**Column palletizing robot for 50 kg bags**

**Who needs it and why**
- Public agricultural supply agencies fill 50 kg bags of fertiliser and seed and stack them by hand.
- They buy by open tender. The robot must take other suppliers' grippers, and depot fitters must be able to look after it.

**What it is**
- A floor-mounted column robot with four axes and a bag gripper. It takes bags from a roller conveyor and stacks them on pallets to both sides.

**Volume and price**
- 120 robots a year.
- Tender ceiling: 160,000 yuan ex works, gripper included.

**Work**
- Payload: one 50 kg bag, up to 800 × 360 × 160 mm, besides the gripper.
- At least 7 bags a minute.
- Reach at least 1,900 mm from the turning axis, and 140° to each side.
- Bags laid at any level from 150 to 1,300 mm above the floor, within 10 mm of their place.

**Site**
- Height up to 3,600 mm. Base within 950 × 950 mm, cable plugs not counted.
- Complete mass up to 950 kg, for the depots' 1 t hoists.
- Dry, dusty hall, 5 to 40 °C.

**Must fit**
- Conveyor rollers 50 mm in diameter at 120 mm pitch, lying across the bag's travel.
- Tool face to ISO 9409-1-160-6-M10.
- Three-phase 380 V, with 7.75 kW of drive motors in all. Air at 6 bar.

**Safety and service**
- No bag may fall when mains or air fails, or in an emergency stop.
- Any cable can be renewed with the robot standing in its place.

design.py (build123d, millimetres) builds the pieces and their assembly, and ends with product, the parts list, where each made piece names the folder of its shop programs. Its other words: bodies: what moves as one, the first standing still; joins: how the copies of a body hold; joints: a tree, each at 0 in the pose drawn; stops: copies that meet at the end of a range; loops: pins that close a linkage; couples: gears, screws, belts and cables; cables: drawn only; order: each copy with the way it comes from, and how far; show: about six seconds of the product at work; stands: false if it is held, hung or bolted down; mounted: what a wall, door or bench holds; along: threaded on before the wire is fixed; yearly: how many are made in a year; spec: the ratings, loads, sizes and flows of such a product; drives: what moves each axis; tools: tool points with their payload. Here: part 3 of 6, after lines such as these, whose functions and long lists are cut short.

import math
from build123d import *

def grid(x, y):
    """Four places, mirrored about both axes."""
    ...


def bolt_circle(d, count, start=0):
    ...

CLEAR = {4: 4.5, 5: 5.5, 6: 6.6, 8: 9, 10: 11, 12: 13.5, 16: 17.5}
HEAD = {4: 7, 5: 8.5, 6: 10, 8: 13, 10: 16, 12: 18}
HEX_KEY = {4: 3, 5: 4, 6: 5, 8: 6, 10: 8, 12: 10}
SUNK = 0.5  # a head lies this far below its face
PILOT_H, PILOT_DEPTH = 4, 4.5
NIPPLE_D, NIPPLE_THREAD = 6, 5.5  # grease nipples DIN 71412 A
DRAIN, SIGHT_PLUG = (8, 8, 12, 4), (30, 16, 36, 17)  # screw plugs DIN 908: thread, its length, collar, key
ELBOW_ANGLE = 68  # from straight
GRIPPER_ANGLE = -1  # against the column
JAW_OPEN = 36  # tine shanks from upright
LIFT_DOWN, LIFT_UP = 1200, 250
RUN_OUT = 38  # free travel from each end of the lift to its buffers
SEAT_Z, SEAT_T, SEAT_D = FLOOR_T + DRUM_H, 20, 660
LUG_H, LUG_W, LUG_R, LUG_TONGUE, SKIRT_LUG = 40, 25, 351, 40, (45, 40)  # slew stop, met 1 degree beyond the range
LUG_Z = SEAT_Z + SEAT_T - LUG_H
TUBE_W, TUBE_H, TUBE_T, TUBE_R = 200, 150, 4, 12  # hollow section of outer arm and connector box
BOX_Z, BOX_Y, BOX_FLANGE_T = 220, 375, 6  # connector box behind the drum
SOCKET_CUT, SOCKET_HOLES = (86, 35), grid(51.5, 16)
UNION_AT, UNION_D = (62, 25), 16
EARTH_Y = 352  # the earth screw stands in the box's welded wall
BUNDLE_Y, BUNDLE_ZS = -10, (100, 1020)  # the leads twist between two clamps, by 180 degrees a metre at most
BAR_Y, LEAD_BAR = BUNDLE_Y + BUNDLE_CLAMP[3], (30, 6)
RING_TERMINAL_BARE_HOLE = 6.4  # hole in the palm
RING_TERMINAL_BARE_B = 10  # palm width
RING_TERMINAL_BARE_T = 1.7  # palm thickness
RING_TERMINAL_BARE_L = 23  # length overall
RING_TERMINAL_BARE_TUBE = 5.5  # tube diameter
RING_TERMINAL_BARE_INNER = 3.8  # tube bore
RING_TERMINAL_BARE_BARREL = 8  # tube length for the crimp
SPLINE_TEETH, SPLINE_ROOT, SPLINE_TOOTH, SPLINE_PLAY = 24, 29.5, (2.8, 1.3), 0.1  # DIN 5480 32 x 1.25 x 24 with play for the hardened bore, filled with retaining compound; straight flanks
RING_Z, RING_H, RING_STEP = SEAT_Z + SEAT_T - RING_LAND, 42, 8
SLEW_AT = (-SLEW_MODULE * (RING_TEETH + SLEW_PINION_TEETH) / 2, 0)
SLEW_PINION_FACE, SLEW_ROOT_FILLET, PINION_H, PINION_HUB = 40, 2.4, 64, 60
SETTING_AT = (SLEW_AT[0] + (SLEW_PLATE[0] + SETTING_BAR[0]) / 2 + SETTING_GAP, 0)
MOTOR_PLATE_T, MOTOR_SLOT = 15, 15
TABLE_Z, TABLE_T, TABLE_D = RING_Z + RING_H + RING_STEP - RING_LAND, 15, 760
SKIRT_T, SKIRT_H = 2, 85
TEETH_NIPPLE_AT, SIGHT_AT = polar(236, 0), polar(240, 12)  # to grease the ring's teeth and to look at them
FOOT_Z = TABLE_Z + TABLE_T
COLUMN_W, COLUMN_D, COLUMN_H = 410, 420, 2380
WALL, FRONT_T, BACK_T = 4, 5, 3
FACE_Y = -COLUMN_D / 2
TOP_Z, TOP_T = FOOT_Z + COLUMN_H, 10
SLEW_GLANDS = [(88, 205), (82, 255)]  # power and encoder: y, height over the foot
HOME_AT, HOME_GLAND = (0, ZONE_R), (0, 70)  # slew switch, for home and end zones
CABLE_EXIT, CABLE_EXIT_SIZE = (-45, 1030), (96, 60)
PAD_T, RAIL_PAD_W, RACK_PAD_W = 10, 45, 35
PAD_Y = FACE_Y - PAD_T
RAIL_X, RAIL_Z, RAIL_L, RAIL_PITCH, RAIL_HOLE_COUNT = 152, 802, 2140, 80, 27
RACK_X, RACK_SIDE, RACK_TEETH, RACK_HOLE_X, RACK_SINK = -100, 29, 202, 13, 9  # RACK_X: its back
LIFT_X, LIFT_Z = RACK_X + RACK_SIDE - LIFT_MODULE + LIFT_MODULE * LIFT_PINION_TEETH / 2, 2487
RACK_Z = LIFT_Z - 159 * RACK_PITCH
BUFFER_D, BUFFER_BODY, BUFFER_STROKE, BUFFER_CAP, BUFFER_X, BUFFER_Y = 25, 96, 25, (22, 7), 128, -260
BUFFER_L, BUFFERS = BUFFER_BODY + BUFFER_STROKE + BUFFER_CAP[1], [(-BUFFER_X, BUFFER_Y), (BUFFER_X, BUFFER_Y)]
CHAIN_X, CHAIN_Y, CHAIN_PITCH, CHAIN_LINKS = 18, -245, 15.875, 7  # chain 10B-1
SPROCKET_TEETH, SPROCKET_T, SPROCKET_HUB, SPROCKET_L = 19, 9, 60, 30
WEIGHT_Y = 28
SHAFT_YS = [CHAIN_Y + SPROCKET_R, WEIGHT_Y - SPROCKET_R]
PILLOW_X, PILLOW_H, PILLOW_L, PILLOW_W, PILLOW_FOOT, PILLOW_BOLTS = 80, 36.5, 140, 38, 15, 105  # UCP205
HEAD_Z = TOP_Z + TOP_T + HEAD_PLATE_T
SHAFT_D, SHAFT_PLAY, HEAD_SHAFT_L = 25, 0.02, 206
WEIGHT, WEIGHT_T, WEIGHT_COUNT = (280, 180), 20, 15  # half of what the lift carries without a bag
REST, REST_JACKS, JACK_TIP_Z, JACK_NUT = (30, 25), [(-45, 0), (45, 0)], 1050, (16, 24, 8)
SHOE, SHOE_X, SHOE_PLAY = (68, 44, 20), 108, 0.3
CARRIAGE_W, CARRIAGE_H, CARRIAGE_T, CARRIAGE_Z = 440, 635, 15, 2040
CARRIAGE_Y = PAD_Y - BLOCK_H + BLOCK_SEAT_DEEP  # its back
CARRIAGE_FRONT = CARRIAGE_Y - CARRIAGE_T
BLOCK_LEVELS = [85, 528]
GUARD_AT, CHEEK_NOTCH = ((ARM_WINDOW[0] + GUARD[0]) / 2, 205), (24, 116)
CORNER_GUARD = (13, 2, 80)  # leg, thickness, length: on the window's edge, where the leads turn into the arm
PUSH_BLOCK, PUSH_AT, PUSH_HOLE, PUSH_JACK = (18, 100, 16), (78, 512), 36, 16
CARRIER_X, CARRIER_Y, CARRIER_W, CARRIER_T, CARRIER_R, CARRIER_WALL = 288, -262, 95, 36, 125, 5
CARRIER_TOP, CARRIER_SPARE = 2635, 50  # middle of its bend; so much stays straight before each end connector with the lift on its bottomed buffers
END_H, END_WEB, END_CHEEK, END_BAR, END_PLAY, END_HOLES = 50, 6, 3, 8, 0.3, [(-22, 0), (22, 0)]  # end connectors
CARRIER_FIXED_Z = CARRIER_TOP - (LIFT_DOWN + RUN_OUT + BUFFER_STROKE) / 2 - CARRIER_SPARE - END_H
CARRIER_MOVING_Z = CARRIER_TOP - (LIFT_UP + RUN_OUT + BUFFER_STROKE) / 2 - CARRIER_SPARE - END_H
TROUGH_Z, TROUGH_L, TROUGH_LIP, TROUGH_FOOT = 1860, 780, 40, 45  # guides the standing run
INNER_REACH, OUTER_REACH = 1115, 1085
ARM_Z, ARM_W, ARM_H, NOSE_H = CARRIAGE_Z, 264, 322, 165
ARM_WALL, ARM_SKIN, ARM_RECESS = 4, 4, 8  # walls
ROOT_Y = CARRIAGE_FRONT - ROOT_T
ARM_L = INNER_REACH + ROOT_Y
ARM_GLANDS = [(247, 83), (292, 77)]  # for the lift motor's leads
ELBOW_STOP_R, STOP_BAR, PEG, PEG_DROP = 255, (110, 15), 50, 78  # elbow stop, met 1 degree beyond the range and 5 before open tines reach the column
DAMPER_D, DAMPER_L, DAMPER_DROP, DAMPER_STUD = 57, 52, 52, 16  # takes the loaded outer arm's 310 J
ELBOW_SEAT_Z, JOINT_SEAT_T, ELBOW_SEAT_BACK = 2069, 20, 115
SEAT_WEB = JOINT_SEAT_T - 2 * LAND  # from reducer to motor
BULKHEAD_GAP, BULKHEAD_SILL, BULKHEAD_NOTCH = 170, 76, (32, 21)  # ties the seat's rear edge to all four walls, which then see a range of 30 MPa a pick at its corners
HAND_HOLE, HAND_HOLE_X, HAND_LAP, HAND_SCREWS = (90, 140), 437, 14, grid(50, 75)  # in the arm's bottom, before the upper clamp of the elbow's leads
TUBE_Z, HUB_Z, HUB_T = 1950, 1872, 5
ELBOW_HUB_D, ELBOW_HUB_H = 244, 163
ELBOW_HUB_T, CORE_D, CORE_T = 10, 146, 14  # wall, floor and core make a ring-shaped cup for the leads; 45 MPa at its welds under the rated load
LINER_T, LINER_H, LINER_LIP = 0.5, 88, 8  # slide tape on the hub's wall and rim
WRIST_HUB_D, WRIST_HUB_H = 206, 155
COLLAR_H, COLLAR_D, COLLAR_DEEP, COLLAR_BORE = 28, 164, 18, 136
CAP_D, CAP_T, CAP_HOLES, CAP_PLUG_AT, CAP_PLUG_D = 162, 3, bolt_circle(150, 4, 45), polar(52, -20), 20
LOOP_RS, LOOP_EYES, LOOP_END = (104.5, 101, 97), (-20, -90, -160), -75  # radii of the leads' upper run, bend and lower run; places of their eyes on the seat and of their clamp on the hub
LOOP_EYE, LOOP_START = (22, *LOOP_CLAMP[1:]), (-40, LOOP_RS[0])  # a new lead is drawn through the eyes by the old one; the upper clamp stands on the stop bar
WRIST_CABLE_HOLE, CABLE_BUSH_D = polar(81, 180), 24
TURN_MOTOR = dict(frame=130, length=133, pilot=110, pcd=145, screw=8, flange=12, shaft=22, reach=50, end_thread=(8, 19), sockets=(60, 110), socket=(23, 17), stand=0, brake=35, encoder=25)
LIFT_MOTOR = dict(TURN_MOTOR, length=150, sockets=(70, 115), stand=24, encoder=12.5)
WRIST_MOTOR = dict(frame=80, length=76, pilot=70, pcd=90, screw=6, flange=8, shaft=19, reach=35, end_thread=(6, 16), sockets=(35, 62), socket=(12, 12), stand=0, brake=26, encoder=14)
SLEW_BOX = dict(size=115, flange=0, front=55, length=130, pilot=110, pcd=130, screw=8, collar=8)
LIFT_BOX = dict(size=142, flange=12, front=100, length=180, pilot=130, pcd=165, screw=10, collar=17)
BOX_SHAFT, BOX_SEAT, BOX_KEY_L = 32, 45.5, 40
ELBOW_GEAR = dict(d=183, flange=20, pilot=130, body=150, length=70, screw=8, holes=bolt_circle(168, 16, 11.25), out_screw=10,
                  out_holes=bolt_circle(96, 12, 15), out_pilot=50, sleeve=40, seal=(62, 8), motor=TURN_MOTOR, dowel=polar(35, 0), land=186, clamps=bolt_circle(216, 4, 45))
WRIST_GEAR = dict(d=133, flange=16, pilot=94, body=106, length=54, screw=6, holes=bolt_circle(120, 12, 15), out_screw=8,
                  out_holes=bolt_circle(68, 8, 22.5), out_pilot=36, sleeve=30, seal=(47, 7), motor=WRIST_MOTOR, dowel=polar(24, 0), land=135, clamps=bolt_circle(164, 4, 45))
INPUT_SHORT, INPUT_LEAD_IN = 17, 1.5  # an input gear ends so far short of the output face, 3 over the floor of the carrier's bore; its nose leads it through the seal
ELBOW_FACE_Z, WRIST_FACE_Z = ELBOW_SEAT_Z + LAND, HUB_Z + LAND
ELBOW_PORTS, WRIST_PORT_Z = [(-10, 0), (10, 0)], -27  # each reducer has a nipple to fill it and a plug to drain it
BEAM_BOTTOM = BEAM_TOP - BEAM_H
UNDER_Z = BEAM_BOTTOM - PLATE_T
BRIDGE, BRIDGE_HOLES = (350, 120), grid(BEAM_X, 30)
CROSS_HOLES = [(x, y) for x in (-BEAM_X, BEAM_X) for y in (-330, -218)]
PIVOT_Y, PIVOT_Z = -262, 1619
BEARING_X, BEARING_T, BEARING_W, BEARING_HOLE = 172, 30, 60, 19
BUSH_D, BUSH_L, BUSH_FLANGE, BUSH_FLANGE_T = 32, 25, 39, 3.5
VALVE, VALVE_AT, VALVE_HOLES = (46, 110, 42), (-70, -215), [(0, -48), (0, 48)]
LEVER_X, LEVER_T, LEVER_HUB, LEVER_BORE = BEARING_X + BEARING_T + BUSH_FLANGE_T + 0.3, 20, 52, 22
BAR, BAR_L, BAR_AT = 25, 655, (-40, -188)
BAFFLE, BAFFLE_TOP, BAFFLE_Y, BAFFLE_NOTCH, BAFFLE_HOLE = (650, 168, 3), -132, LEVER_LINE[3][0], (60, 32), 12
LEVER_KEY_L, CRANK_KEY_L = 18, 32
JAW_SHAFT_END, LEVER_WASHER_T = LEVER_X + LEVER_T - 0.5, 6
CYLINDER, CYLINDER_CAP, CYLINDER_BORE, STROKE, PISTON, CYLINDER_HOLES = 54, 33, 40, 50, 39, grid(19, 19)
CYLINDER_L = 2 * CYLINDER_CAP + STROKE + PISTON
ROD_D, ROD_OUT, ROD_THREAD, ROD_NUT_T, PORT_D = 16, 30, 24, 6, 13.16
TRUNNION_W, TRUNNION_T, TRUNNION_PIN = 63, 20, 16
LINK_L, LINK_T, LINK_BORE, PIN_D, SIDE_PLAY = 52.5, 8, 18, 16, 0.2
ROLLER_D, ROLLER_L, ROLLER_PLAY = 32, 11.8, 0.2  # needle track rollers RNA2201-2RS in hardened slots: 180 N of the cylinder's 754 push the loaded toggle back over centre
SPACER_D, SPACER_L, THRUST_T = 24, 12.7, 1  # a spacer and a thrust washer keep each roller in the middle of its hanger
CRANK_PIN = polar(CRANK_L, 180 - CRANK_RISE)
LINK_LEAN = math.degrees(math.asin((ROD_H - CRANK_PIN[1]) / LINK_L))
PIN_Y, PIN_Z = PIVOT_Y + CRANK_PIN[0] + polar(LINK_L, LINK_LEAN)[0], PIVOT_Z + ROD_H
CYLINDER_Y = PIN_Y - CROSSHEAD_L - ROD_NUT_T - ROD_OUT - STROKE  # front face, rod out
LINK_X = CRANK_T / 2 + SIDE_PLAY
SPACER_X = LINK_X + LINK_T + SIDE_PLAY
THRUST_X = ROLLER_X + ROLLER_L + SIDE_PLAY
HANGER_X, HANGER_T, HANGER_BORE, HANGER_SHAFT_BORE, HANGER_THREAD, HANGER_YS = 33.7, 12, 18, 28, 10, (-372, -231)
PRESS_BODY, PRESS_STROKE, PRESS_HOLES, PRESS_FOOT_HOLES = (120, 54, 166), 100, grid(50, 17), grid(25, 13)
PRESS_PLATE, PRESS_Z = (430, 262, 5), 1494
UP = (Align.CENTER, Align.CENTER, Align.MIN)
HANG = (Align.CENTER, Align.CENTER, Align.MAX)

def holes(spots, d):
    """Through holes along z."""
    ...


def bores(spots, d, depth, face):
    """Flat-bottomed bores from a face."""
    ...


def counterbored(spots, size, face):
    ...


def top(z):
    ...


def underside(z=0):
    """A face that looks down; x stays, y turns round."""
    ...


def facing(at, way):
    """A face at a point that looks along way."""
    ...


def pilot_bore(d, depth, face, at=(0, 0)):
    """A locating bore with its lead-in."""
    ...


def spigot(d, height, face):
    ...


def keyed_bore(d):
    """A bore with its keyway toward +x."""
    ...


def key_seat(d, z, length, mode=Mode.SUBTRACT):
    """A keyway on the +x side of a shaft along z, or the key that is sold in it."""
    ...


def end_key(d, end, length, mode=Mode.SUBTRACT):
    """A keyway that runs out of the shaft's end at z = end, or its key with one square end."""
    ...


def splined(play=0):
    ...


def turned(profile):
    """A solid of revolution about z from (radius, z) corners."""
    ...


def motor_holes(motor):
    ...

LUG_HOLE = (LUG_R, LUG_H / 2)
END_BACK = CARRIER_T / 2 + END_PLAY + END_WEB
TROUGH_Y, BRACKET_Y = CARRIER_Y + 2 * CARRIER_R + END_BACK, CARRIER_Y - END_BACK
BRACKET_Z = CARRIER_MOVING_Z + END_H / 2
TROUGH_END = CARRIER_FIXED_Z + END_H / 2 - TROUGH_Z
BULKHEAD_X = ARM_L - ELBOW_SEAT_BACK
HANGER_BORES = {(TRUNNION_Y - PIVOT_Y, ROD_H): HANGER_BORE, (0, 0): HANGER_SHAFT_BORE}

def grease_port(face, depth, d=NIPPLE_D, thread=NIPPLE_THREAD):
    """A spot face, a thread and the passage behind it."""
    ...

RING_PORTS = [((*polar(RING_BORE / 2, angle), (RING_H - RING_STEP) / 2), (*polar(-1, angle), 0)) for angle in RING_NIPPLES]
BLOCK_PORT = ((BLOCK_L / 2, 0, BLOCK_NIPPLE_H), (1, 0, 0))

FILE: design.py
def make_carrier():
    path = [(0, CARRIER_MOVING_Z - CARRIER_TOP), (0, 0), (2 * CARRIER_R, 0), (2 * CARRIER_R, CARRIER_FIXED_Z - CARRIER_TOP)]
    with BuildPart() as carrier:
        for wall, mode in ((0, Mode.ADD), (CARRIER_WALL, Mode.SUBTRACT)):
            with BuildSketch(Plane.YZ):
                with BuildLine():
                    Line(*path[:2])
                    ThreePointArc(path[1], (CARRIER_R, CARRIER_R), path[2])
                    Line(*path[2:])
                trace(line_width=CARRIER_T - 2 * wall)
            extrude(amount=CARRIER_W / 2 - wall, both=True, mode=mode)
    return carrier.part


def make_carrier_end():  # its back lies on z = 0; cheeks and cross bar take the last link
    with BuildPart() as end:
        Box(CARRIER_W + 2 * (END_PLAY + END_CHEEK), END_H, END_BACK + CARRIER_T / 2, align=HANG)
        with Locations((0, (END_BAR - END_H) / 2, 0)):
            Box(CARRIER_W + 2 * (END_PLAY + END_CHEEK), END_BAR, END_BACK + CARRIER_T / 2 + END_PLAY + END_CHEEK, align=HANG)
        with Locations((0, 0, -END_WEB)):
            Box(CARRIER_W + 2 * END_PLAY, END_H, CARRIER_T + 2 * END_PLAY, align=HANG, mode=Mode.SUBTRACT)
        holes(END_HOLES, 4)
    return end.part


# ---------------------------------------------------------------- bought: motors and reducers
def motor_section(motor):
    frame = motor["frame"]
    with BuildSketch() as section:
        Rectangle(frame, frame)
        Circle(0.6 * frame, mode=Mode.INTERSECT)
        with Locations(*motor_holes(motor)):
            Circle(HEAD[motor["screw"]] / 2 + 1.5, mode=Mode.SUBTRACT)
    return section.sketch


def servo_stator(motor):
    """Flange, ribbed stator case, rear shield and the sockets for power and encoder."""
    frame, length = motor["frame"], motor["length"]
    with BuildSketch() as flange:
        RectangleRounded(frame, frame, 6)
    extrude(flange.sketch, motor["flange"])
    extrude(motor_section(motor), length)
    with Locations((0, 0, 2 * motor["flange"])), PolarLocations(frame / 2, 3, 90 + 90, 270), GridLocations(1, frame / 8, 1, 4):
        Box(3, frame / 26, length - 4 * motor["flange"], align=UP, mode=Mode.SUBTRACT)
    spigot(motor["pilot"], PILOT_H, underside())
    bores(motor_holes(motor), CLEAR[motor["screw"]], motor["flange"], top(motor["flange"]))
    holes([(0, 0)], motor["shaft"] + 0.1)
    bores([(0, 0)], 0.55 * frame + 1, length - 36, top(length - 18))
    for z, d in zip(motor["sockets"], motor["socket"]):
        with Locations(facing((0, frame / 2, z), (0, 1, 0))):
            Cylinder(d / 2, motor["stand"] + d / 2, align=UP)
            if motor["stand"]:
                Box(32, 32, motor["stand"], align=UP)


def servo_rotor(motor):
    with Locations((0, 0, -motor["reach"])):
        Cylinder(motor["shaft"] / 2, motor["reach"] + motor["length"] - 1, align=UP)
    with Locations((0, 0, 18.1)):
        Cylinder(0.275 * motor["frame"], motor["length"] - 36.2, align=UP)
    key_seat(motor["shaft"], 13 - motor["reach"], 22, Mode.ADD)
    bores([(0, 0)], *motor["end_thread"], underside(-motor["reach"]))


def encoder(motor):
    length = motor["encoder"]
    Cylinder(0.46 * motor["frame"], length * 0.4, align=UP)
    Cone(0.42 * motor["frame"], 0.38 * motor["frame"], length, align=UP)
    bores([(0, 0)], 0.55 * motor["frame"], 1, top(length))


def make_turn_motor():
    with BuildPart() as case:
        servo_stator(TURN_MOTOR)
    return case.part


def make_turn_rotor():
    with BuildPart() as rotor:
        servo_rotor(TURN_MOTOR)
    return rotor.part


def make_encoder():
    with BuildPart() as cap:
        encoder(TURN_MOTOR)
    return cap.part


def make_lift_motor():
    with BuildPart() as case:
        servo_stator(LIFT_MOTOR)
    return case.part


def make_lift_rotor():
    with BuildPart() as rotor:
        servo_rotor(LIFT_MOTOR)
    return rotor.part


def make_brake(motor):
    with BuildPart() as case:
        extrude(motor_section(motor), motor["brake"])
        chamfer(case.edges().group_by(Axis.Z)[0], motor["frame"] / 130)
        with Locations(top(motor["brake"])), Locations(*[p for start in (31, 59) for p in bolt_circle(1.06 * motor["frame"], 4, start)]):  # heads of the rear cover's screws
            Cylinder(motor["frame"] / 30, motor["frame"] / 26, align=UP)
    return case.part


def make_lift_encoder():
    with BuildPart() as cap:
        encoder(LIFT_MOTOR)
    return cap.part


def make_wrist_motor():
    with BuildPart() as case:
        servo_stator(WRIST_MOTOR)
    return case.part


def make_wrist_rotor():
    with BuildPart() as rotor:
        servo_rotor(WRIST_MOTOR)
    return rotor.part


def make_wrist_encoder():
    with BuildPart() as cap:
        encoder(WRIST_MOTOR)
    return cap.part


def make_plug(socket):
    """A keyed angle plug with a coupling nut; its lead leaves toward +x."""
    with BuildPart() as body:
        Cylinder(0.65 * socket, 1.5 * socket, align=UP)
        with Locations(Location((0, 0, socket), (0, 90, 0))):
            Cylinder(0.45 * socket, 1.4 * socket, align=UP)
        bores([(0, 0)], socket, socket / 2, underside())
    return body.part


def gearbox_face(box):
    spigot(box["pilot"], PILOT_H, underside())
    bores(motor_holes(box), box["screw"], 18, underside())
    holes([(0, 0)], BOX_SHAFT + 8.1)


def gearbox_case(box):
    """Ring gear housing of two planetary stages, and the motor adapter."""
    size, length, frame = box["size"], box["length"], TURN_MOTOR["frame"]
    with BuildSketch(Plane.XY.offset(box["flange"])) as front:
        RectangleRounded(size, size, 8)
    extrude(front.sketch, box["front"] - box["flange"])
    with BuildSketch(Plane.XY.offset(box["front"])) as foot:
        RectangleRounded(size, size, 8)
    with BuildSketch(Plane.XY.offset(box["front"] + size * 0.15)) as shoulder:
        RectangleRounded(size * 0.82, size * 0.82, 8)
    loft([foot.sketch, shoulder.sketch])
    with Locations((0, 0, 24)), PolarLocations(size * 0.66, 4, 45):
        Cylinder(size * 0.13, length, align=UP, mode=Mode.SUBTRACT)
    with BuildSketch(Plane.XY.offset(box["front"])) as neck:
        Rectangle(size * 0.8, size * 0.8)
        chamfer(neck.vertices(), size * 0.1)
    extrude(neck.sketch, length - box["front"])
    with BuildSketch(Plane.XY.offset(length)) as adapter:
        RectangleRounded(frame, frame, 6)
    extrude(adapter.sketch, -20)
    pilot_bore(TURN_MOTOR["pilot"], PILOT_DEPTH, top(length))
    bores(motor_holes(TURN_MOTOR), TURN_MOTOR["screw"], 20, top(length))
    holes([(0, 0)], BOX_SHAFT + 8.1)
    bores([(0, 0)], size * 0.6, length - 34, top(length - 14))


def gearbox_output(box):
    """Planet carrier and the collar of its shaft."""
    turned([(0, -box["collar"]), (BOX_SHAFT / 2 + 4, -box["collar"]), (BOX_SHAFT / 2 + 4, 20.1), (box["size"] * 0.3 - 0.5, 20.1), (box["size"] * 0.3 - 0.5, box["length"] - 60), (0, box["length"] - 60)])


def make_slew_gearbox():
    with BuildPart() as case:
        gearbox_case(SLEW_BOX)
        gearbox_face(SLEW_BOX)
    return case.part


def make_slew_output():
    with BuildPart() as shaft:
        gearbox_output(SLEW_BOX)
        extrude(Plane.XY.offset(-SLEW_BOX["collar"]) * splined(SPLINE_PLAY), -BOX_SEAT)
        bores([(0, 0)], 10, 22, underside(-SLEW_BOX["collar"] - BOX_SEAT))
    return shaft.part


def make_lift_gearbox():
    with BuildPart() as case:
        gearbox_case(LIFT_BOX)
    return case.part


def make_lift_gearbox_flange():
    with BuildPart() as flange:
        with BuildSketch():
            RectangleRounded(LIFT_BOX["size"] + 6, LIFT_BOX["size"] + 6, 10)
        extrude(amount=LIFT_BOX["flange"])
        gearbox_face(LIFT_BOX)
    return flange.part


def make_lift_output():
    end = -LIFT_BOX["collar"] - BOX_SEAT
    with BuildPart() as shaft:
        gearbox_output(LIFT_BOX)
        turned([(0, end), (BOX_SHAFT / 2 - 0.6, end), (BOX_SHAFT / 2 - 0.01, end + 0.6), (BOX_SHAFT / 2 - 0.01, end + BOX_SEAT), (0, end + BOX_SEAT)])
        key_seat(BOX_SHAFT, end + BOX_SEAT / 2, BOX_KEY_L, Mode.ADD)
        bores([(0, 0)], 10, 22, underside(end))
    return shaft.part

def make_gearbox_input():  # sun gear with the clamping hub for the motor's shaft; z = 0 is the motor's face
    with BuildPart() as hub:
        turned([(0, -59.9), (12, -59.9), (12, -55), (25, -55), (25, -14.1), (20, -14.1), (20, -6), (0, -6)])
        extrude(keyed_bore(TURN_MOTOR["shaft"]), -TURN_MOTOR["reach"] - 1, mode=Mode.SUBTRACT)
    return hub.part


def reducer_case(gear):
    """Pin housing of a cycloidal reducer; z = 0 is the face that it is screwed up against."""
    race, low = gear["body"] / 2 - 10, 4 - gear["length"]
    Cylinder(gear["d"] / 2, gear["flange"], align=HANG)
    Cylinder(gear["body"] / 2, -low, align=HANG)
    spigot(gear["pilot"], PILOT_H, top(0))
    holes(gear["holes"], CLEAR[gear["screw"]])
    holes([(0, 0)], 2 * race - 12)
    bores([(0, 0)], 2 * race, -low - 4, top(-4))
    with Locations((0, 0, -14), (0, 0, low + 10)):
        Torus(race, 4.05, mode=Mode.SUBTRACT)  # two angular-contact main bearings
    with Locations((0, 0, -1.5)):
        Cylinder(gear["pilot"] / 2 + 3.4, 1.5, align=UP, mode=Mode.SUBTRACT)  # O-ring groove
        Cylinder(gear["pilot"] / 2 + 0.5, 1.5, align=UP)
    holes([(0, 0)], 2 * race - 12)


def reducer_output(gear):
    race, low = gear["body"] / 2 - 10, -gear["length"]
    with Locations((0, 0, low)):
        Cylinder(race - 0.1, -low - 4.1, align=UP)
    with Locations((0, 0, -14), (0, 0, low + 14)):
        Torus(race, 4)
    spigot(gear["out_pilot"], PILOT_H, underside(low))
    bores(gear["out_holes"], gear["out_screw"], 18, top(low + 18))
    bores([gear["dowel"]], 6, 8, top(low + 8))
    bores([(0, 0)], gear["sleeve"] + 0.2, -low - 14, top(0))


def draw_seat(gear):
    """The face in an input gear that its draw bolt bears on."""
    return underside(INPUT_SHORT - gear["length"] + gear["motor"]["end_thread"][0] + SUNK)


def reducer_input(gear):
    """The input gear, keyed to the motor's shaft and drawn against its end by a bolt; its sleeve runs in the shaft seal."""
    motor, r, high, low = gear["motor"], gear["sleeve"] / 2, SEAT_WEB - PILOT_H - 1, INPUT_SHORT - gear["length"]
    turned([(0, low), (r - INPUT_LEAD_IN, low), (r, low + 2 * INPUT_LEAD_IN), (r, high), (0, high)])
    extrude(Plane.XY.offset(SEAT_WEB) * keyed_bore(motor["shaft"]), -motor["reach"], mode=Mode.SUBTRACT)
    pilot_bore(motor["shaft"], 1, top(high))
    counterbored([(0, 0)], motor["end_thread"][0], underside(low))


def shaft_seal(gear):
    d, width = gear["seal"]
    turned([(gear["sleeve"] / 2, 0), (gear["sleeve"] / 2 + 3, 0), (gear["sleeve"] / 2 + 3, width - 2), (d / 2 - 2, width - 2), (d / 2 - 2, 0), (d / 2, 0), (d / 2, width), (gear["sleeve"] / 2, width)])


ELBOW_GREASE = [((*p, -ELBOW_GEAR["length"] - PILOT_H), (0, 0, -1)) for p in ELBOW_PORTS]  # under the hub's cover
WRIST_GREASE = [((side * WRIST_GEAR["body"] / 2, 0, WRIST_PORT_Z), (side, 0, 0)) for side in (1, -1)]


def reducer_ports(ports, depth):
    grease_port(facing(*ports[0]), depth)
    grease_port(facing(*ports[1]), depth, *DRAIN[:2])


def make_elbow_reducer():
    with BuildPart() as case:
        reducer_case(ELBOW_GEAR)
    return case.part


def make_elbow_output():
    with BuildPart() as carrier:
        reducer_output(ELBOW_GEAR)
        reducer_ports(ELBOW_GREASE, 19)
    return carrier.part


def make_elbow_input():
    with BuildPart() as gear:
        reducer_input(ELBOW_GEAR)
    return gear.part


def make_elbow_seal():
    with BuildPart() as seal:
        shaft_seal(ELBOW_GEAR)
    return seal.part


def make_wrist_reducer():
    with BuildPart() as case:
        reducer_case(WRIST_GEAR)
        reducer_ports(WRIST_GREASE, 11)
    return case.part


def make_wrist_output():
    with BuildPart() as carrier:
        reducer_output(WRIST_GEAR)
    return carrier.part


def make_wrist_input():
    with BuildPart() as gear:
        reducer_input(WRIST_GEAR)
    return gear.part


def make_wrist_seal():
    with BuildPart() as seal:
        shaft_seal(WRIST_GEAR)
    return seal.part


def make_o_ring(bore):
    with BuildPart() as ring:
        Torus(bore / 2 + 1, 1)
    return ring.part


# ---------------------------------------------------------------- bought: pneumatics
PORT_ZS = (-CYLINDER_CAP / 2, CYLINDER_CAP / 2 - CYLINDER_L)
CHAMBER_Z = CYLINDER_CAP - CYLINDER_L  # its rear end


def make_cylinder_barrel():  # front face at z = 0, ports toward +y
    with BuildPart() as barrel:
        with Locations(*[(0, 0, z) for z in PORT_ZS]):
            Box(CYLINDER, CYLINDER, CYLINDER_CAP)
        fillet(barrel.edges().filter_by(Axis.Z), 5)
        with BuildSketch(Plane.XY.offset(-CYLINDER_CAP)):
            RectangleRounded(CYLINDER - 3, CYLINDER - 3, 6)
            with PolarLocations(CYLINDER / 2 - 1.5, 4):
                Rectangle(6, 5.2, mode=Mode.SUBTRACT)  # sensor slots
        extrude(amount=2 * CYLINDER_CAP - CYLINDER_L)
        Cylinder(17.45, 21, align=UP)
        with Locations(underside(-CYLINDER_L)):
            Cylinder(17.45, 4, align=UP)
        bores([(0, 0)], CYLINDER_BORE, STROKE + PISTON, underside(CHAMBER_Z))
        bores([(0, 0)], ROD_D + 0.2, CYLINDER_L, underside(CHAMBER_Z))
        bores(CYLINDER_HOLES, 6, 16, top(0))
        for z in PORT_ZS:
            bores([(0, 0)], PORT_D, 10, facing((0, CYLINDER / 2, z), (0, 1, 0)))
            bores([(0, 13.5)], 4, CYLINDER_CAP / 2 + 1, top(z) if z == PORT_ZS[0] else underside(z) * Rot(0, 0, 180))
            bores([(0, 0)], 4, 15, facing((0, CYLINDER / 2, z), (0, 1, 0)))
    return barrel.part


def make_cylinder_rod():  # drawn in
    with BuildPart() as rod:
        with Locations((0, 0, CHAMBER_Z)):
            Cylinder(CYLINDER_BORE / 2 - 0.1, PISTON, align=UP)
            Cylinder(ROD_D / 2, CYLINDER_L - CYLINDER_CAP + ROD_OUT, align=UP)
        with Locations((0, 0, ROD_OUT)):
            Cylinder(6, ROD_THREAD, align=UP)
    return rod.part


def make_trunnion():
    with BuildPart() as flange:
        with BuildSketch():
            RectangleRounded(TRUNNION_W, CYLINDER, 5)
        extrude(amount=TRUNNION_T)
        with Locations(Location((0, 0, TRUNNION_T / 2), (0, 90, 0))):
            Cylinder(TRUNNION_PIN / 2 - 0.025, TRUNNION_W + 2 * TRUNNION_PIN)
        holes([(0, 0)], 35)
        counterbored(CYLINDER_HOLES, 6, top(TRUNNION_T))
    return flange.part


def make_clevis_pin(grip, play):  # its head and its clip lie grip to each side
    with BuildPart() as pin:
        r = (PIN_D - play) / 2
        turned([(0, grip + 3), (12, grip + 3), (12, grip), (r, grip), (r, -grip), (6, -grip), (6, -grip - 1.35), (r, -grip - 1.35), (r, -grip - 4), (r - 1, -grip - 5), (0, -grip - 5)])
    return pin.part


def make_track_roller():  # outer ring with its needles and seals; they run on the pin
    with BuildPart() as roller:
        Cylinder(ROLLER_D / 2, ROLLER_L, align=UP)
        chamfer(roller.edges().filter_by(GeomType.CIRCLE), 0.6)
        holes([(0, 0)], PIN_D)
    return roller.part


def make_e_clip():
    with BuildPart() as clip:
        with BuildSketch():
            Circle(11.5)
            Circle(6, mode=Mode.SUBTRACT)
            Rectangle(12, 10.2, align=(Align.MIN, Align.CENTER), mode=Mode.SUBTRACT)
        extrude(amount=1.3)
    return clip.part


def flanged_bush(bore, d, length, flange, flange_t):
    turned([(bore / 2, -length), (d / 2 - 0.4, -length), (d / 2, 0.6 - length), (d / 2, 0), (flange / 2, 0), (flange / 2, flange_t), (bore / 2, flange_t)])


def make_jaw_bush():
    with BuildPart() as bush:
        flanged_bush(SHAFT_D + 0.04, BUSH_D, BUSH_L, BUSH_FLANGE, BUSH_FLANGE_T)
    return bush.part


def make_trunnion_bush():
    with BuildPart() as bush:
        flanged_bush(TRUNNION_PIN, HANGER_BORE, 12, 24, 2)
    return bush.part


def make_hanger_bush():
    with BuildPart() as bush:
        flanged_bush(SHAFT_D + 0.04, HANGER_SHAFT_BORE, HANGER_T, 35, 1.5)
    return bush.part


PRESS_PORTS = [(0, -PRESS_BODY[1] / 2, z) for z in (-20, 20 - PRESS_BODY[2])]
PRESS_RODS = [(-42, 0), (42, 0)]


def make_press_cylinder():  # hangs from z = 0
    with BuildPart() as body:
        with BuildSketch():
            RectangleRounded(*PRESS_BODY[:2], 3)
            with Locations(*grid(22, PRESS_BODY[1] / 2)):
                Rectangle(5, 8, mode=Mode.SUBTRACT)  # sensor slots
        extrude(amount=-PRESS_BODY[2])
        bores([(0, 0)], CYLINDER_BORE, PRESS_STROKE + 20, top(-30))
        bores([(0, 0)], ROD_D + 0.2, 30, underside(-PRESS_BODY[2]))
        bores(PRESS_RODS, ROD_D + 0.1, PRESS_BODY[2] - 5, underside(-PRESS_BODY[2]))
        bores(PRESS_HOLES, 8, 18, top(0))
        for at in PRESS_PORTS:
            bores([(0, 0)], PORT_D, 8, facing(at, (0, -1, 0)))
    return body.part


PRESS_FOOT = PRESS_Z + PRESS_PLATE[2] - UNDER_Z


def make_press_slide():  # piston, rod, two guide rods and their yoke
    with BuildPart() as slide:
        with Locations((0, 0, PRESS_FOOT)):
            Box(PRESS_BODY[0] - 2, 44, 12, align=UP)
            Cylinder(ROD_D / 2, -PRESS_FOOT - 30, align=UP)
            with Locations(*PRESS_RODS):
                Cylinder(ROD_D / 2, -PRESS_FOOT - 8, align=UP)
        with Locations((0, 0, -30)):
            Cylinder(CYLINDER_BORE / 2 - 0.1, 20, align=HANG)
        bores(PRESS_FOOT_HOLES, 6, 12, underside(PRESS_FOOT))
    return slide.part


def make_air_elbow():  # its tube leaves toward +x
    with BuildPart() as elbow:
        Cylinder(PORT_D / 2, 6.5, align=HANG)
        with BuildSketch():
            RegularPolygon(8, 6, major_radius=False)
        extrude(amount=5)
        Cylinder(6, 19, align=UP)
        with Locations(Location((0, 0, 13), (0, 90, 0))):
            Cylinder(5.5, 18, align=UP)
    return elbow.part


VALVE_PORTS = [(VALVE[0] / 2, y, z) for y in (-26, 0, 26) for z in (12, 30)]


def make_valve_island():  # three 5/2 valves with flow controls on one manifold, with inputs for the reed switches
    with BuildPart() as island:
        Box(*VALVE[:2], 10, align=UP)
        with GridLocations(1, 26, 1, 3):
            Box(VALVE[0], 24, VALVE[2], align=UP)
        with Locations(*[facing(at, (1, 0, 0)) for at in VALVE_PORTS]):
            Cylinder(5.5, 5, align=UP)
        holes(VALVE_HOLES, CLEAR[5])
    return island.part


def make_reed_switch():
    with BuildPart() as switch:
        Box(5.2, 4.5, 25, align=(Align.CENTER, Align.MIN, Align.CENTER))
    return switch.part


def make_air_union():
    with BuildPart() as union:
        Cylinder(UNION_D / 2, 18, align=HANG)
        with BuildSketch():
            RegularPolygon(9.5, 6, major_radius=False)
        extrude(amount=6)
        Cylinder(7.5, 18, align=UP)
        holes([(0, 0)], 8)
    return union.part


# ---------------------------------------------------------------- bought: electrics and small parts
def make_socket(power):  # bulkhead housing with its insert: pins for power and sleeves for signals, so that neither takes the other's plug
    with BuildPart() as socket:
        with BuildSketch():
            RectangleRounded(113, 43, 4)
        extrude(amount=4)
        with BuildSketch():
            RectangleRounded(93, 40, 5)
        extrude(amount=29)
        Box(SOCKET_CUT[0] - 6, SOCKET_CUT[1] - 4, 20, align=HANG)
        with Locations((0, 0, 29)):
            Box(80, 30, 8, align=HANG, mode=Mode.SUBTRACT)
        if power:
            for x, rows, d in ((-9, (3, 4, 18, 7), 4), (27, (2, 6, 6, 4.5), 1.6)):  # three modules for the motors and one for their brakes
                with Locations((x, 0, 21)), GridLocations(*rows[2:], *rows[:2]):
                    Cylinder(d / 2, 7, align=UP)
        else:
            with Locations((0, 0, 21)), GridLocations(6, 4.5, 12, 6):
                Cylinder(1, 10, align=HANG, mode=Mode.SUBTRACT)
        holes(SOCKET_HOLES, CLEAR[4])
    return socket.part


def make_proximity_switch(length):  # sensing face at z = 0
    with BuildPart() as switch:
        Cylinder(6, length, align=UP)
        Cylinder(4.5, length + 4, align=UP)
    return switch.part


def make_ring_terminal_bare_lug():
    end = RING_TERMINAL_BARE_L - RING_TERMINAL_BARE_B / 2
    with BuildPart() as lug:
        with BuildSketch():
            Circle(RING_TERMINAL_BARE_B / 2)
            with Locations((RING_TERMINAL_BARE_B / 4, 0)):
                Rectangle(RING_TERMINAL_BARE_B / 2 + 0.2, RING_TERMINAL_BARE_B)
            Circle(RING_TERMINAL_BARE_HOLE / 2, mode=Mode.SUBTRACT)
        extrude(amount=RING_TERMINAL_BARE_T)
        with BuildSketch(Plane.YZ.offset(RING_TERMINAL_BARE_B / 2)):  # the flat palm opens into the tube
            with Locations((0, RING_TERMINAL_BARE_T / 2)):
                RectangleRounded(RING_TERMINAL_BARE_B, RING_TERMINAL_BARE_T, 0.2 * RING_TERMINAL_BARE_T)
        with BuildSketch(Plane.YZ.offset(end - RING_TERMINAL_BARE_BARREL)):
            with Locations((0, RING_TERMINAL_BARE_TUBE / 2)):
                RectangleRounded(RING_TERMINAL_BARE_TUBE, RING_TERMINAL_BARE_TUBE, RING_TERMINAL_BARE_TUBE / 2 - 0.02)  # as good as round
        loft()
        with BuildSketch(Plane.YZ.offset(end - RING_TERMINAL_BARE_BARREL)):
            with Locations((0, RING_TERMINAL_BARE_TUBE / 2)):
                Circle(RING_TERMINAL_BARE_TUBE / 2)
        extrude(amount=RING_TERMINAL_BARE_BARREL)
        with BuildSketch(Plane.YZ.offset(end)):
            with Locations((0, RING_TERMINAL_BARE_TUBE / 2)):
                Circle(RING_TERMINAL_BARE_INNER / 2)
        extrude(amount=-RING_TERMINAL_BARE_BARREL, mode=Mode.SUBTRACT)
        with Locations((end - RING_TERMINAL_BARE_BARREL + 1.3, 0, RING_TERMINAL_BARE_TUBE)):
            Cylinder(0.8, RING_TERMINAL_BARE_TUBE, mode=Mode.SUBTRACT)  # to see that the wire is home
    return lug.part


def make_gland(d, across, height, bore):
    with BuildPart() as gland:
        Cylinder(d / 2, 8, align=HANG)
        with BuildSketch():
            RegularPolygon(across / 2, 6, major_radius=False)
        extrude(amount=height / 4)
        Cylinder(across / 2 - 0.5, height, align=UP)
        fillet(gland.edges().group_by(Axis.Z)[-1], 3)
        holes([(0, 0)], bore)
    return gland.part


def make_lead_clamp(bore, band, width, height, stud):  # a lined ring that opens, on a stud; the leads run along y
    with BuildPart() as clamp:
        with Locations(Location((0, 0, height), (90, 0, 0))):
            Cylinder(bore / 2 + band, width)
        Cylinder(0.8 * stud, height, align=UP)
        Cylinder(stud / 2, stud, align=HANG)
        with Locations(Location((0, 0, height), (90, 0, 0))):
            Cylinder(bore / 2, 2 * width, mode=Mode.SUBTRACT)
    return clamp.part


def make_hub_liner():  # its lip lies on z = 0
    r = ELBOW_HUB_D / 2 - ELBOW_HUB_T
    with BuildPart() as tape:
        turned([(r, -LINER_H), (r, 0), (r + LINER_LIP, 0), (r + LINER_LIP, LINER_T), (r - LINER_T, LINER_T), (r - LINER_T, -LINER_H)])
    return tape.part


def edge_guard(size):
    """A rubber channel round the edge of a slot in 4 mm plate."""
    for grow, mode in ((8, Mode.ADD), (-3, Mode.SUBTRACT)):
        with BuildSketch(Plane.XY.offset(-1.5)) as rim:
            RectangleRounded(size[0] + grow, size[1] + grow, 8 + grow / 2)
        extrude(rim.sketch, WALL + 3, mode=mode)
    with BuildSketch() as plate:
        Rectangle(2 * size[0], 2 * size[1])
        RectangleRounded(*size, 8, mode=Mode.SUBTRACT)
    extrude(plate.sketch, WALL, mode=Mode.SUBTRACT)


def make_edge_guard():  # lines the slot where the cables leave the column
    with BuildPart() as guard:
        edge_guard(CABLE_EXIT_SIZE)
    return guard.part


def make_notch_guard():  # lines the bulkhead's notch
    with BuildPart() as guard:
        edge_guard((BULKHEAD_NOTCH[0], 2 * BULKHEAD_NOTCH[1]))
        split(bisect_by=Plane.ZX)
    return guard.part


def make_corner_guard():  # the edge that it covers is the y axis
    leg, thickness, length = CORNER_GUARD
    with BuildPart() as guard:
        with BuildSketch(Plane.XZ) as section:
            Polygon((0, 0), (0, leg), (-thickness, leg), (-thickness, -thickness), (leg, -thickness), (leg, 0), align=None)
            fillet(section.vertices().sort_by_distance((-thickness, -thickness, 0))[0], 2 * thickness)
        extrude(amount=length / 2, both=True)
    return guard.part


def make_cable_bush():
    with BuildPart() as bush:
        flanged_bush(20, CABLE_BUSH_D, 9, 27, 2)
    return bush.part


def make_cap_plug():
    with BuildPart() as plug_body:
        Cylinder(CAP_PLUG_D / 2, 6, align=HANG)
        Cylinder(13, 3, align=UP)
        chamfer(plug_body.edges().group_by(Axis.Z)[-1], 1.5)
        with BuildSketch(Plane.XY.offset(3)):
            RegularPolygon(4, 6, major_radius=False)
        extrude(amount=-5, mode=Mode.SUBTRACT)
    return plug_body.part


def make_lift_buffer():  # its cap's face lies on z = 0; the rod is drawn out, in one piece with the body
    with BuildPart() as buffer:
        Cylinder(BUFFER_CAP[0] / 2, BUFFER_CAP[1], align=HANG)
        chamfer(buffer.edges().group_by(Axis.Z)[-1], 1.5)
        Cylinder(4, BUFFER_L, align=HANG)
        with Locations((0, 0, -BUFFER_L)):
            Cylinder(BUFFER_D / 2, BUFFER_BODY, align=UP)
    return buffer.part


def make_elbow_buffer():
    with BuildPart() as buffer:
        with BuildSketch(Plane.XZ):
            with BuildLine():
                barrel = ThreePointArc((0.38 * DAMPER_D, 0), (DAMPER_D / 2, DAMPER_L / 2), (0.38 * DAMPER_D, DAMPER_L))
                Polyline(barrel @ 1, (12, DAMPER_L), (12, 12), (0, 12), (0, 0), barrel @ 0)
            make_face()
        revolve(axis=Axis.Z)
        Cylinder(6, DAMPER_STUD, align=HANG)
    return buffer.part


def make_nipple():
    with BuildPart() as nipple:
        shank(NIPPLE_D, NIPPLE_THREAD)
        with BuildSketch():
            RegularPolygon(3.5, 6, major_radius=False)
        extrude(amount=3)
        turned([(0, 3), (3, 3), (2.45, 4.4), (2.45, 5.8), (3.25, 6.8), (3.25, 7.9), (1.6, 10.5), (0, 10.5)])
        holes([(0, 0)], 2)
    return nipple.part


def make_screw_plug(d, length, collar, key):
    with BuildPart() as plug_body:
        shank(d, length)
        Cylinder(collar / 2, 3.5, align=UP)
        hex_socket(key, 3.5, key / 2 + 1)
    return plug_body.part


def make_slot_nut():  # its shoulders lie on z = 0
    with BuildPart() as nut:
        with BuildSketch(Plane.XZ):
            Polygon((-6.75, 0), (-6.75, -4), (-4.35, -6.4), (4.35, -6.4), (6.75, -4), (6.75, 0), (3.9, 0), (3.9, 1.2), (-3.9, 1.2), (-3.9, 0), align=None)
        extrude(amount=11, both=True)
        holes([(0, 0)], 8)
    return nut.part


def hex_socket(size, z, depth):
    with BuildSketch(Plane.XY.offset(z)) as socket:
        RegularPolygon(size / 2, 6, major_radius=False)
    extrude(socket.sketch, -depth, mode=Mode.SUBTRACT)


def shank(d, length):
    turned([(0, 0), (0, -length), (d / 2 - 0.6, -length), (d / 2, 0.6 - length), (d / 2, 0)])


def make_screw(standard, d, length):
    """Socket screws: ISO4762 cap, ISO7380 button, ISO4026 set screw; and the ISO4017 hexagon bolt."""
    with BuildPart() as screw:
        shank(d, length)
        if standard == "ISO4762":
            turned([(0, 0), (HEAD[d] / 2, 0), (HEAD[d] / 2, 0.9 * d), (HEAD[d] / 2 - 0.09 * d, d), (0, d)])
            hex_socket(HEX_KEY[d], d, 0.55 * d)
        elif standard == "ISO7380":
            r = {4: 3.8, 5: 4.75, 6: 5.25}[d]
            turned([(0, 0), (r, 0), (r, 0.08 * d), (0.9 * r, 0.22 * d), (0.5 * r, 0.55 * d), (0, 0.55 * d)])
            hex_socket(HEX_KEY[d] - 1, 0.55 * d, 0.35 * d)
        elif standard == "ISO4017":
            with BuildSketch():
                RegularPolygon(0.75 * d, 6, major_radius=False)
            extrude(amount=0.625 * d)
        else:
            hex_socket(d / 2, 0, 0.5 * d)
    return screw.part


def make_nut(d, across, height):
    with BuildPart() as nut:
        with BuildSketch():
            RegularPolygon(across / 2, 6, major_radius=False)
        extrude(amount=height)
        holes([(0, 0)], d)
    return nut.part


def make_washer(bore, d, thickness):
    with BuildPart() as washer:
        Cylinder(d / 2, thickness, align=UP)
        holes([(0, 0)], bore)
    return washer.part


def make_dowel(d, length):
    with BuildPart() as dowel:
        Cylinder(d / 2, length, align=UP)
        chamfer(dowel.edges().filter_by(GeomType.CIRCLE), d / 10)
    return dowel.part


def make_tie_rod():
    with BuildPart() as rod:
        Cylinder(8, TIE_ROD_L, align=HANG)
    return rod.part


TIE_ROD_L = WEIGHT_COUNT * WEIGHT_T + 40


def make_key(d, length):
    """Lies on the +x side of a shaft along z."""
    with BuildPart() as key:
        key_seat(d, 0, length, Mode.ADD)
    return key.part


def make_lever_key():
    with BuildPart() as key:
        end_key(LEVER_BORE, JAW_SHAFT_END, LEVER_KEY_L, Mode.ADD)
    return key.part


# ---------------------------------------------------------------- where things stand
def front(x, y, z):
    """x to the right, y up, z toward the viewer."""
    return Plane((x, y, z), x_dir=(1, 0, 0), z_dir=(0, -1, 0)).location


def back(x, y, z):
    return Plane((x, y, z), x_dir=(-1, 0, 0), z_dir=(0, 1, 0)).location


def right(x, y, z):
    """x toward the back, y up, z to the right."""
    return Plane((x, y, z), x_dir=(0, 1, 0), z_dir=(1, 0, 0)).location


def left(x, y, z):
    return Plane((x, y, z), x_dir=(0, -1, 0), z_dir=(-1, 0, 0)).location


def upright(x, y, z):
    """x up the column, z toward the viewer."""
    return Plane((x, y, z), x_dir=(0, 0, 1), z_dir=(0, -1, 0)).location


def over(frame, spots, z=0):
    """Places whose z looks the way of the frame's."""
    return [frame * Pos(x, y, z) for x, y in spots]


def under(frame, spots, z=0):
    """Places whose z looks the other way."""
    return [frame * Pos(x, y, z) * Rot(180, 0, 0) for x, y in spots]


def sockets(frame, motor, lead=1):
    return [frame * Plane((0, motor["frame"] / 2 + motor["stand"], z), x_dir=(lead, 0, 0), z_dir=(0, 1, 0)).location for z in motor["sockets"]]


WORLD = Location()
BOTH = (-1, 1)
PANEL = back(0, BOX_Y + BOX_FLANGE_T, BOX_Z)
EARTH = left(TUBE_W / 2 - TUBE_T, EARTH_Y, BOX_Z)
DRUM_LUG = Rot(0, 0, 90) * front(0, LUG_W / 2, LUG_Z)
SLEW_BUFFERS = over(DRUM_LUG, [LUG_HOLE], LUG_W) + under(DRUM_LUG, [LUG_HOLE])
SKIRT_LUG_R = math.sqrt((TABLE_D / 2 - SKIRT_T) ** 2 - (SKIRT_LUG[1] / 2) ** 2) - SKIRT_LUG[0] / 2
INNER_RING = top(RING_Z + RING_STEP)
SLEW = Pos(*SLEW_AT, FOOT_Z + MOTOR_PLATE_T)  # face of the slew gearbox
SETTING = Pos(*SETTING_AT, FOOT_Z)
SLEW_MOTOR = SLEW * top(SLEW_BOX["length"])
SLEW_PINION = SLEW * top(-SLEW_BOX["collar"] - PINION_H)
CARRIAGE = front(0, CARRIAGE_Y, CARRIAGE_Z)
LIFT = front(LIFT_X, CARRIAGE_FRONT - MOTOR_PLATE_T, LIFT_Z)  # face of the lift gearbox
LIFT_SERVO = LIFT * top(LIFT_BOX["length"]) * Rot(0, 0, -90)
LIFT_PINION = LIFT * top(-LIFT_BOX["collar"] - PINION_H)
PUSH = CARRIAGE * Pos(*PUSH_AT, CARRIAGE_T)
LEAD_GUARD = CARRIAGE * Pos(*GUARD_AT)
RAILS = [upright(side * RAIL_X, PAD_Y, RAIL_Z) for side in BOTH]
RAIL_PADS = [RAILS[0] * Location((RAIL_L, 0, -PAD_T), (0, 0, 180)), RAILS[1] * top(-PAD_T)]  # both shoulders lie inward
RUNNERS = [upright(side * RAIL_X, PAD_Y, CARRIAGE_Z + z) * Rot(0, 0, turn) for side in BOTH for z, turn in zip(BLOCK_LEVELS, (180, 0))]
RACK = front(RACK_X, PAD_Y, RACK_Z)
LOW_STOP, HIGH_STOP = CARRIAGE_Z - LIFT_DOWN - RUN_OUT, CARRIAGE_Z + CARRIAGE_H + LIFT_UP + RUN_OUT
WEIGHT_TOP = CARRIAGE_Z + CARRIAGE_H + LIFT_UP - LIFT_DOWN
STACK = Pos(0, WEIGHT_Y, WEIGHT_TOP - WEIGHT_COUNT * WEIGHT_T)
WEIGHT_REST = Pos(0, BAR_Y + REST[0] / 2, BUNDLE_ZS[1])
SHOES = [STACK * Rot(0, 0, turn) * level * Pos(SHOE_X, 0, 0) for level in (underside(), top(WEIGHT_COUNT * WEIGHT_T)) for turn in (0, 180)]
CHAIN_ENDS = [Pos(side * CHAIN_X, y, z) for y, z in ((CHAIN_Y, CARRIAGE_Z + CARRIAGE_H), (WEIGHT_Y, WEIGHT_TOP)) for side in BOTH]
SHAFT_Z = HEAD_Z + PILLOW_H
HEAD_SHAFTS = [right(0, y, SHAFT_Z) for y in SHAFT_YS]
SHAFT_ENDS = [shaft * Rot(turn, 0, 0) for shaft in HEAD_SHAFTS for turn in (0, 180)]
SPROCKETS = [end * top(CHAIN_X - SPROCKET_T / 2) for end in SHAFT_ENDS]
HOOD = top(TOP_Z + TOP_T)
CARRIER = Pos(CARRIER_X, CARRIER_Y, CARRIER_TOP)
TROUGH, BRACKET = Pos(COLUMN_W / 2, TROUGH_Y, TROUGH_Z), Pos(CARRIAGE_W / 2, BRACKET_Y, BRACKET_Z)
CARRIER_ENDS = [back(CARRIER_X, TROUGH_Y, TROUGH_Z + TROUGH_END), front(CARRIER_X, BRACKET_Y, BRACKET_Z)]
ARM = Pos(0, ROOT_Y, ARM_Z) * Rot(0, 0, -90)
ELBOW_STOP = ARM * Pos(ARM_L - ELBOW_STOP_R, 0, 0)
STOP_PEG = ELBOW_STOP * Location((0, 0, -PEG_DROP), (0, 0, -45))
ARM_COVER = ARM * Pos(HAND_HOLE_X, 0, 0) * underside()
BULKHEAD = ARM * right(BULKHEAD_X - ARM_SKIN, 0, ARM_SKIN)
ELBOW = Pos(0, -INNER_REACH, 0)
ELBOW_MOTOR = ELBOW * top(ELBOW_FACE_Z + SEAT_WEB)
OUTER = ELBOW * Rot(0, 0, ELBOW_ANGLE - 90)
WRIST = OUTER * Pos(OUTER_REACH, 0, 0)
WRIST_SERVO = WRIST * top(WRIST_FACE_Z + SEAT_WEB)
CAP_Z = HUB_Z + WRIST_HUB_H - COLLAR_DEEP
GRIP = Pos(WRIST.position) * Rot(0, 0, GRIPPER_ANGLE)
ENDS = [GRIP, GRIP * Rot(0, 0, 180)]  # near and far end of the gripper
JAWS = [end * Pos(0, PIVOT_Y, PIVOT_Z) * Rot(-JAW_OPEN, 0, 0) for end in ENDS]
JAW_SHAFTS = [jaw * right(0, 0, 0) for jaw in JAWS]
JAW_SHAFT_ENDS = [shaft * Rot(turn, 0, 0) for shaft in JAW_SHAFTS for turn in (0, 180)]
LEVERS = [shaft * top(z) for shaft in JAW_SHAFTS for z in (LEVER_X, -LEVER_X - LEVER_T)]
BEARINGS = [end * side for end in ENDS for side in (right(BEARING_X, PIVOT_Y, PIVOT_Z), left(-BEARING_X, PIVOT_Y, PIVOT_Z))]
HANGERS = [end * right(x, PIVOT_Y, PIVOT_Z) for end in ENDS for x in (HANGER_X, -HANGER_X - HANGER_T)]
TRUNNION_BUSHES, HANGER_BUSHES = [[hanger * Pos(*at) * face for hanger, face in zip(HANGERS, 2 * (underside(), top(HANGER_T)))] for at in HANGER_BORES]
BARS = [jaw * Pos(0, *BAR_AT) for jaw in JAWS]
BAFFLES = [jaw * back(0, BAFFLE_Y, BAFFLE_TOP) for jaw in JAWS]
CYLINDERS = [end * back(0, CYLINDER_Y, PIN_Z) for end in ENDS]
PINS = [end * right(0, PIN_Y, PIN_Z) for end in ENDS]
CRANK_PINS = [end * right(0, PIVOT_Y + CRANK_PIN[0], PIVOT_Z + CRANK_PIN[1]) for end in ENDS]
PIN_SIDES = [pin * Rot(turn, 0, 0) for pin in PINS for turn in (0, 180)]
PIN_GRIP, CRANK_PIN_GRIP = THRUST_X + THRUST_T + SIDE_PLAY, SPACER_X
LINKS = [pin * Location((0, 0, z), (0, 0, LINK_LEAN)) for pin in CRANK_PINS for z in (LINK_X, -LINK_X - LINK_T)]
PRESS = GRIP * top(UNDER_Z)
VALVES = GRIP * Pos(*VALVE_AT, BEAM_BOTTOM)

UNDER_HOLES = [*under(GRIP, BRIDGE_HOLES), *[p for end in ENDS for p in under(end, CROSS_HOLES)]]
JAW_ELBOWS = [c * Plane((0, CYLINDER / 2, z), x_dir=way, z_dir=(0, 1, 0)).location for c in CYLINDERS for z, way in zip(PORT_ZS, ((0, 0, 1), (0.4, 0, 1)))]
PRESS_ELBOWS = [PRESS * front(*at) for at in PRESS_PORTS]
SLEW_LEAD_GLANDS, LIFT_LEAD_GLANDS = [left(-COLUMN_W / 2, y, FOOT_Z + z) for y, z in SLEW_GLANDS], over(ARM, ARM_GLANDS, ARM_H - ARM_RECESS)
HOME_LEAD_GLAND = back(HOME_GLAND[0], -FACE_Y, FOOT_Z + HOME_GLAND[1])
MOTOR_SOCKETS = [sockets(SLEW_MOTOR, TURN_MOTOR), sockets(LIFT_SERVO, LIFT_MOTOR), sockets(ELBOW_MOTOR, TURN_MOTOR)]
WRIST_SOCKETS = sockets(WRIST_SERVO, WRIST_MOTOR, -1)
LOOP_EYE_PLACES = [ELBOW * Rot(0, 0, angle) * Pos(LOOP_RS[0], 0, 0) * underside(ELBOW_SEAT_Z) for angle in LOOP_EYES]
LOOP_CLAMP_PLACES = [ELBOW_STOP * Location((*LOOP_START, ARM_SKIN + STOP_BAR[1]), (0, 0, 90)), OUTER * Rot(0, 0, LOOP_END) * Pos(LOOP_RS[2], 0, HUB_Z + JOINT_SEAT_T)]
REDUCER_PORTS = [[frame * facing(*port) for port in ports] for frame, ports in ((OUTER * top(ELBOW_FACE_Z), ELBOW_GREASE), (WRIST * top(WRIST_FACE_Z), WRIST_GREASE))]
NIPPLES = [*[INNER_RING * facing(*port) for port in RING_PORTS], Pos(*TEETH_NIPPLE_AT, FOOT_Z), *[block * facing(*BLOCK_PORT) for block in RUNNERS], *[ports[0] for ports in REDUCER_PORTS]]
HOME_Z = SEAT_Z + SEAT_T + 2
HOME_SWITCH_L, LIFT_SWITCH_L = 66, 30
REED_Z = CHAMBER_Z + PISTON / 2  # over the piston when the toggle is past centre

SCREWS = {  # standard, thread, length; all but the earth, jack and cover screws go in with medium threadlocker, and those of the slewing ring, column foot and motor plates are grade 10.9
    "Outer ring screw": ("ISO4762", 12, 45), "Inner ring screw": ("ISO4762", 12, 35), "Socket screw": ("ISO4762", 4, 10), "Earth screw": ("ISO4762", 6, 16),
    "Slew gearbox screw": ("ISO4762", 8, 20), "Lift gearbox screw": ("ISO4762", 10, 25), "Pinion screw": ("ISO4762", 10, 25), "Motor plate screw": ("ISO4762", 10, 30),
    "Motor screw": ("ISO4762", 8, 25), "Rail screw": ("ISO4762", 8, 30), "Rack screw": ("ISO4762", 8, 30), "Block screw": ("ISO4762", 8, 16),
    "Hatch screw": ("ISO7380", 4, 6), "Head plate screw": ("ISO4762", 10, 25), "Pillow screw": ("ISO4762", 10, 30), "Sprocket set screw": ("ISO4026", 6, 12),
    "Pillow set screw": ("ISO4026", 6, 4), "Foot screw": ("ISO4762", 12, 30), "Slew buffer screw": ("ISO4762", 8, 16),
    "Hood screw": ("ISO4762", 5, 8), "Shoe screw": ("ISO4762", 6, 35), "Anchor screw": ("ISO4762", 8, 20), "Push block screw": ("ISO4762", 6, 20),
    "Jack screw": ("ISO4026", 6, 35), "Bracket screw": ("ISO7380", 4, 8), "Carrier screw": ("ISO7380", 4, 8), "Root screw": ("ISO4762", 12, 20),
    "Elbow case screw": ("ISO4762", 8, 35), "Elbow output screw": ("ISO4762", 10, 35), "Hub cover screw": ("ISO7380", 6, 12),
    "Wrist case screw": ("ISO4762", 6, 30), "Wrist motor screw": ("ISO4762", 6, 14), "Wrist output screw": ("ISO4762", 8, 20), "Cap screw": ("ISO7380", 4, 10),
    "Tool screw": ("ISO4762", 10, 30), "Beam screw": ("ISO4762", 8, 25), "Bearing block screw": ("ISO4762", 8, 25), "Hanger screw": ("ISO4762", 6, 20),
    "Lever screw": ("ISO4762", 6, 16), "Bar set screw": ("ISO4026", 6, 10), "Tine set screw": ("ISO4026", 6, 8), "Crank set screw": ("ISO4026", 6, 6),
    "Baffle screw": ("ISO7380", 6, 12), "Trunnion screw": ("ISO4762", 6, 25), "Press cylinder screw": ("ISO4762", 8, 25), "Press plate screw": ("ISO7380", 6, 16),
    "Valve screw": ("ISO4762", 5, 20), "Panel screw": ("ISO4762", 5, 12), "Setting bar screw": ("ISO4762", 6, 40), "Rest jack": ("ISO4017", 16, 200),
    "Guard screw": ("ISO4762", 4, 30), "Arm cover screw": ("ISO7380", 4, 6), "Blanking screw": ("ISO7380", 4, 4), "Pinch screw": ("ISO4762", 10, 50),
    "Elbow draw bolt": ("ISO4762", 8, 25), "Wrist draw bolt": ("ISO4762", 6, 25)}


def copies(piece, places):
    return [place * piece for place in places]


def screws(name, places):
    return copies(make_screw(*SCREWS[name]), places)


def sunk(thickness, size):
    """Height of a counterbored head's seat."""
    return thickness - size - SUNK


def set_screw(frame, radius, z, name):
    """Bears with its tip on the +x side of a shaft, key or plate."""
    return frame * facing((radius + SCREWS[name][2], 0, z), (1, 0, 0))
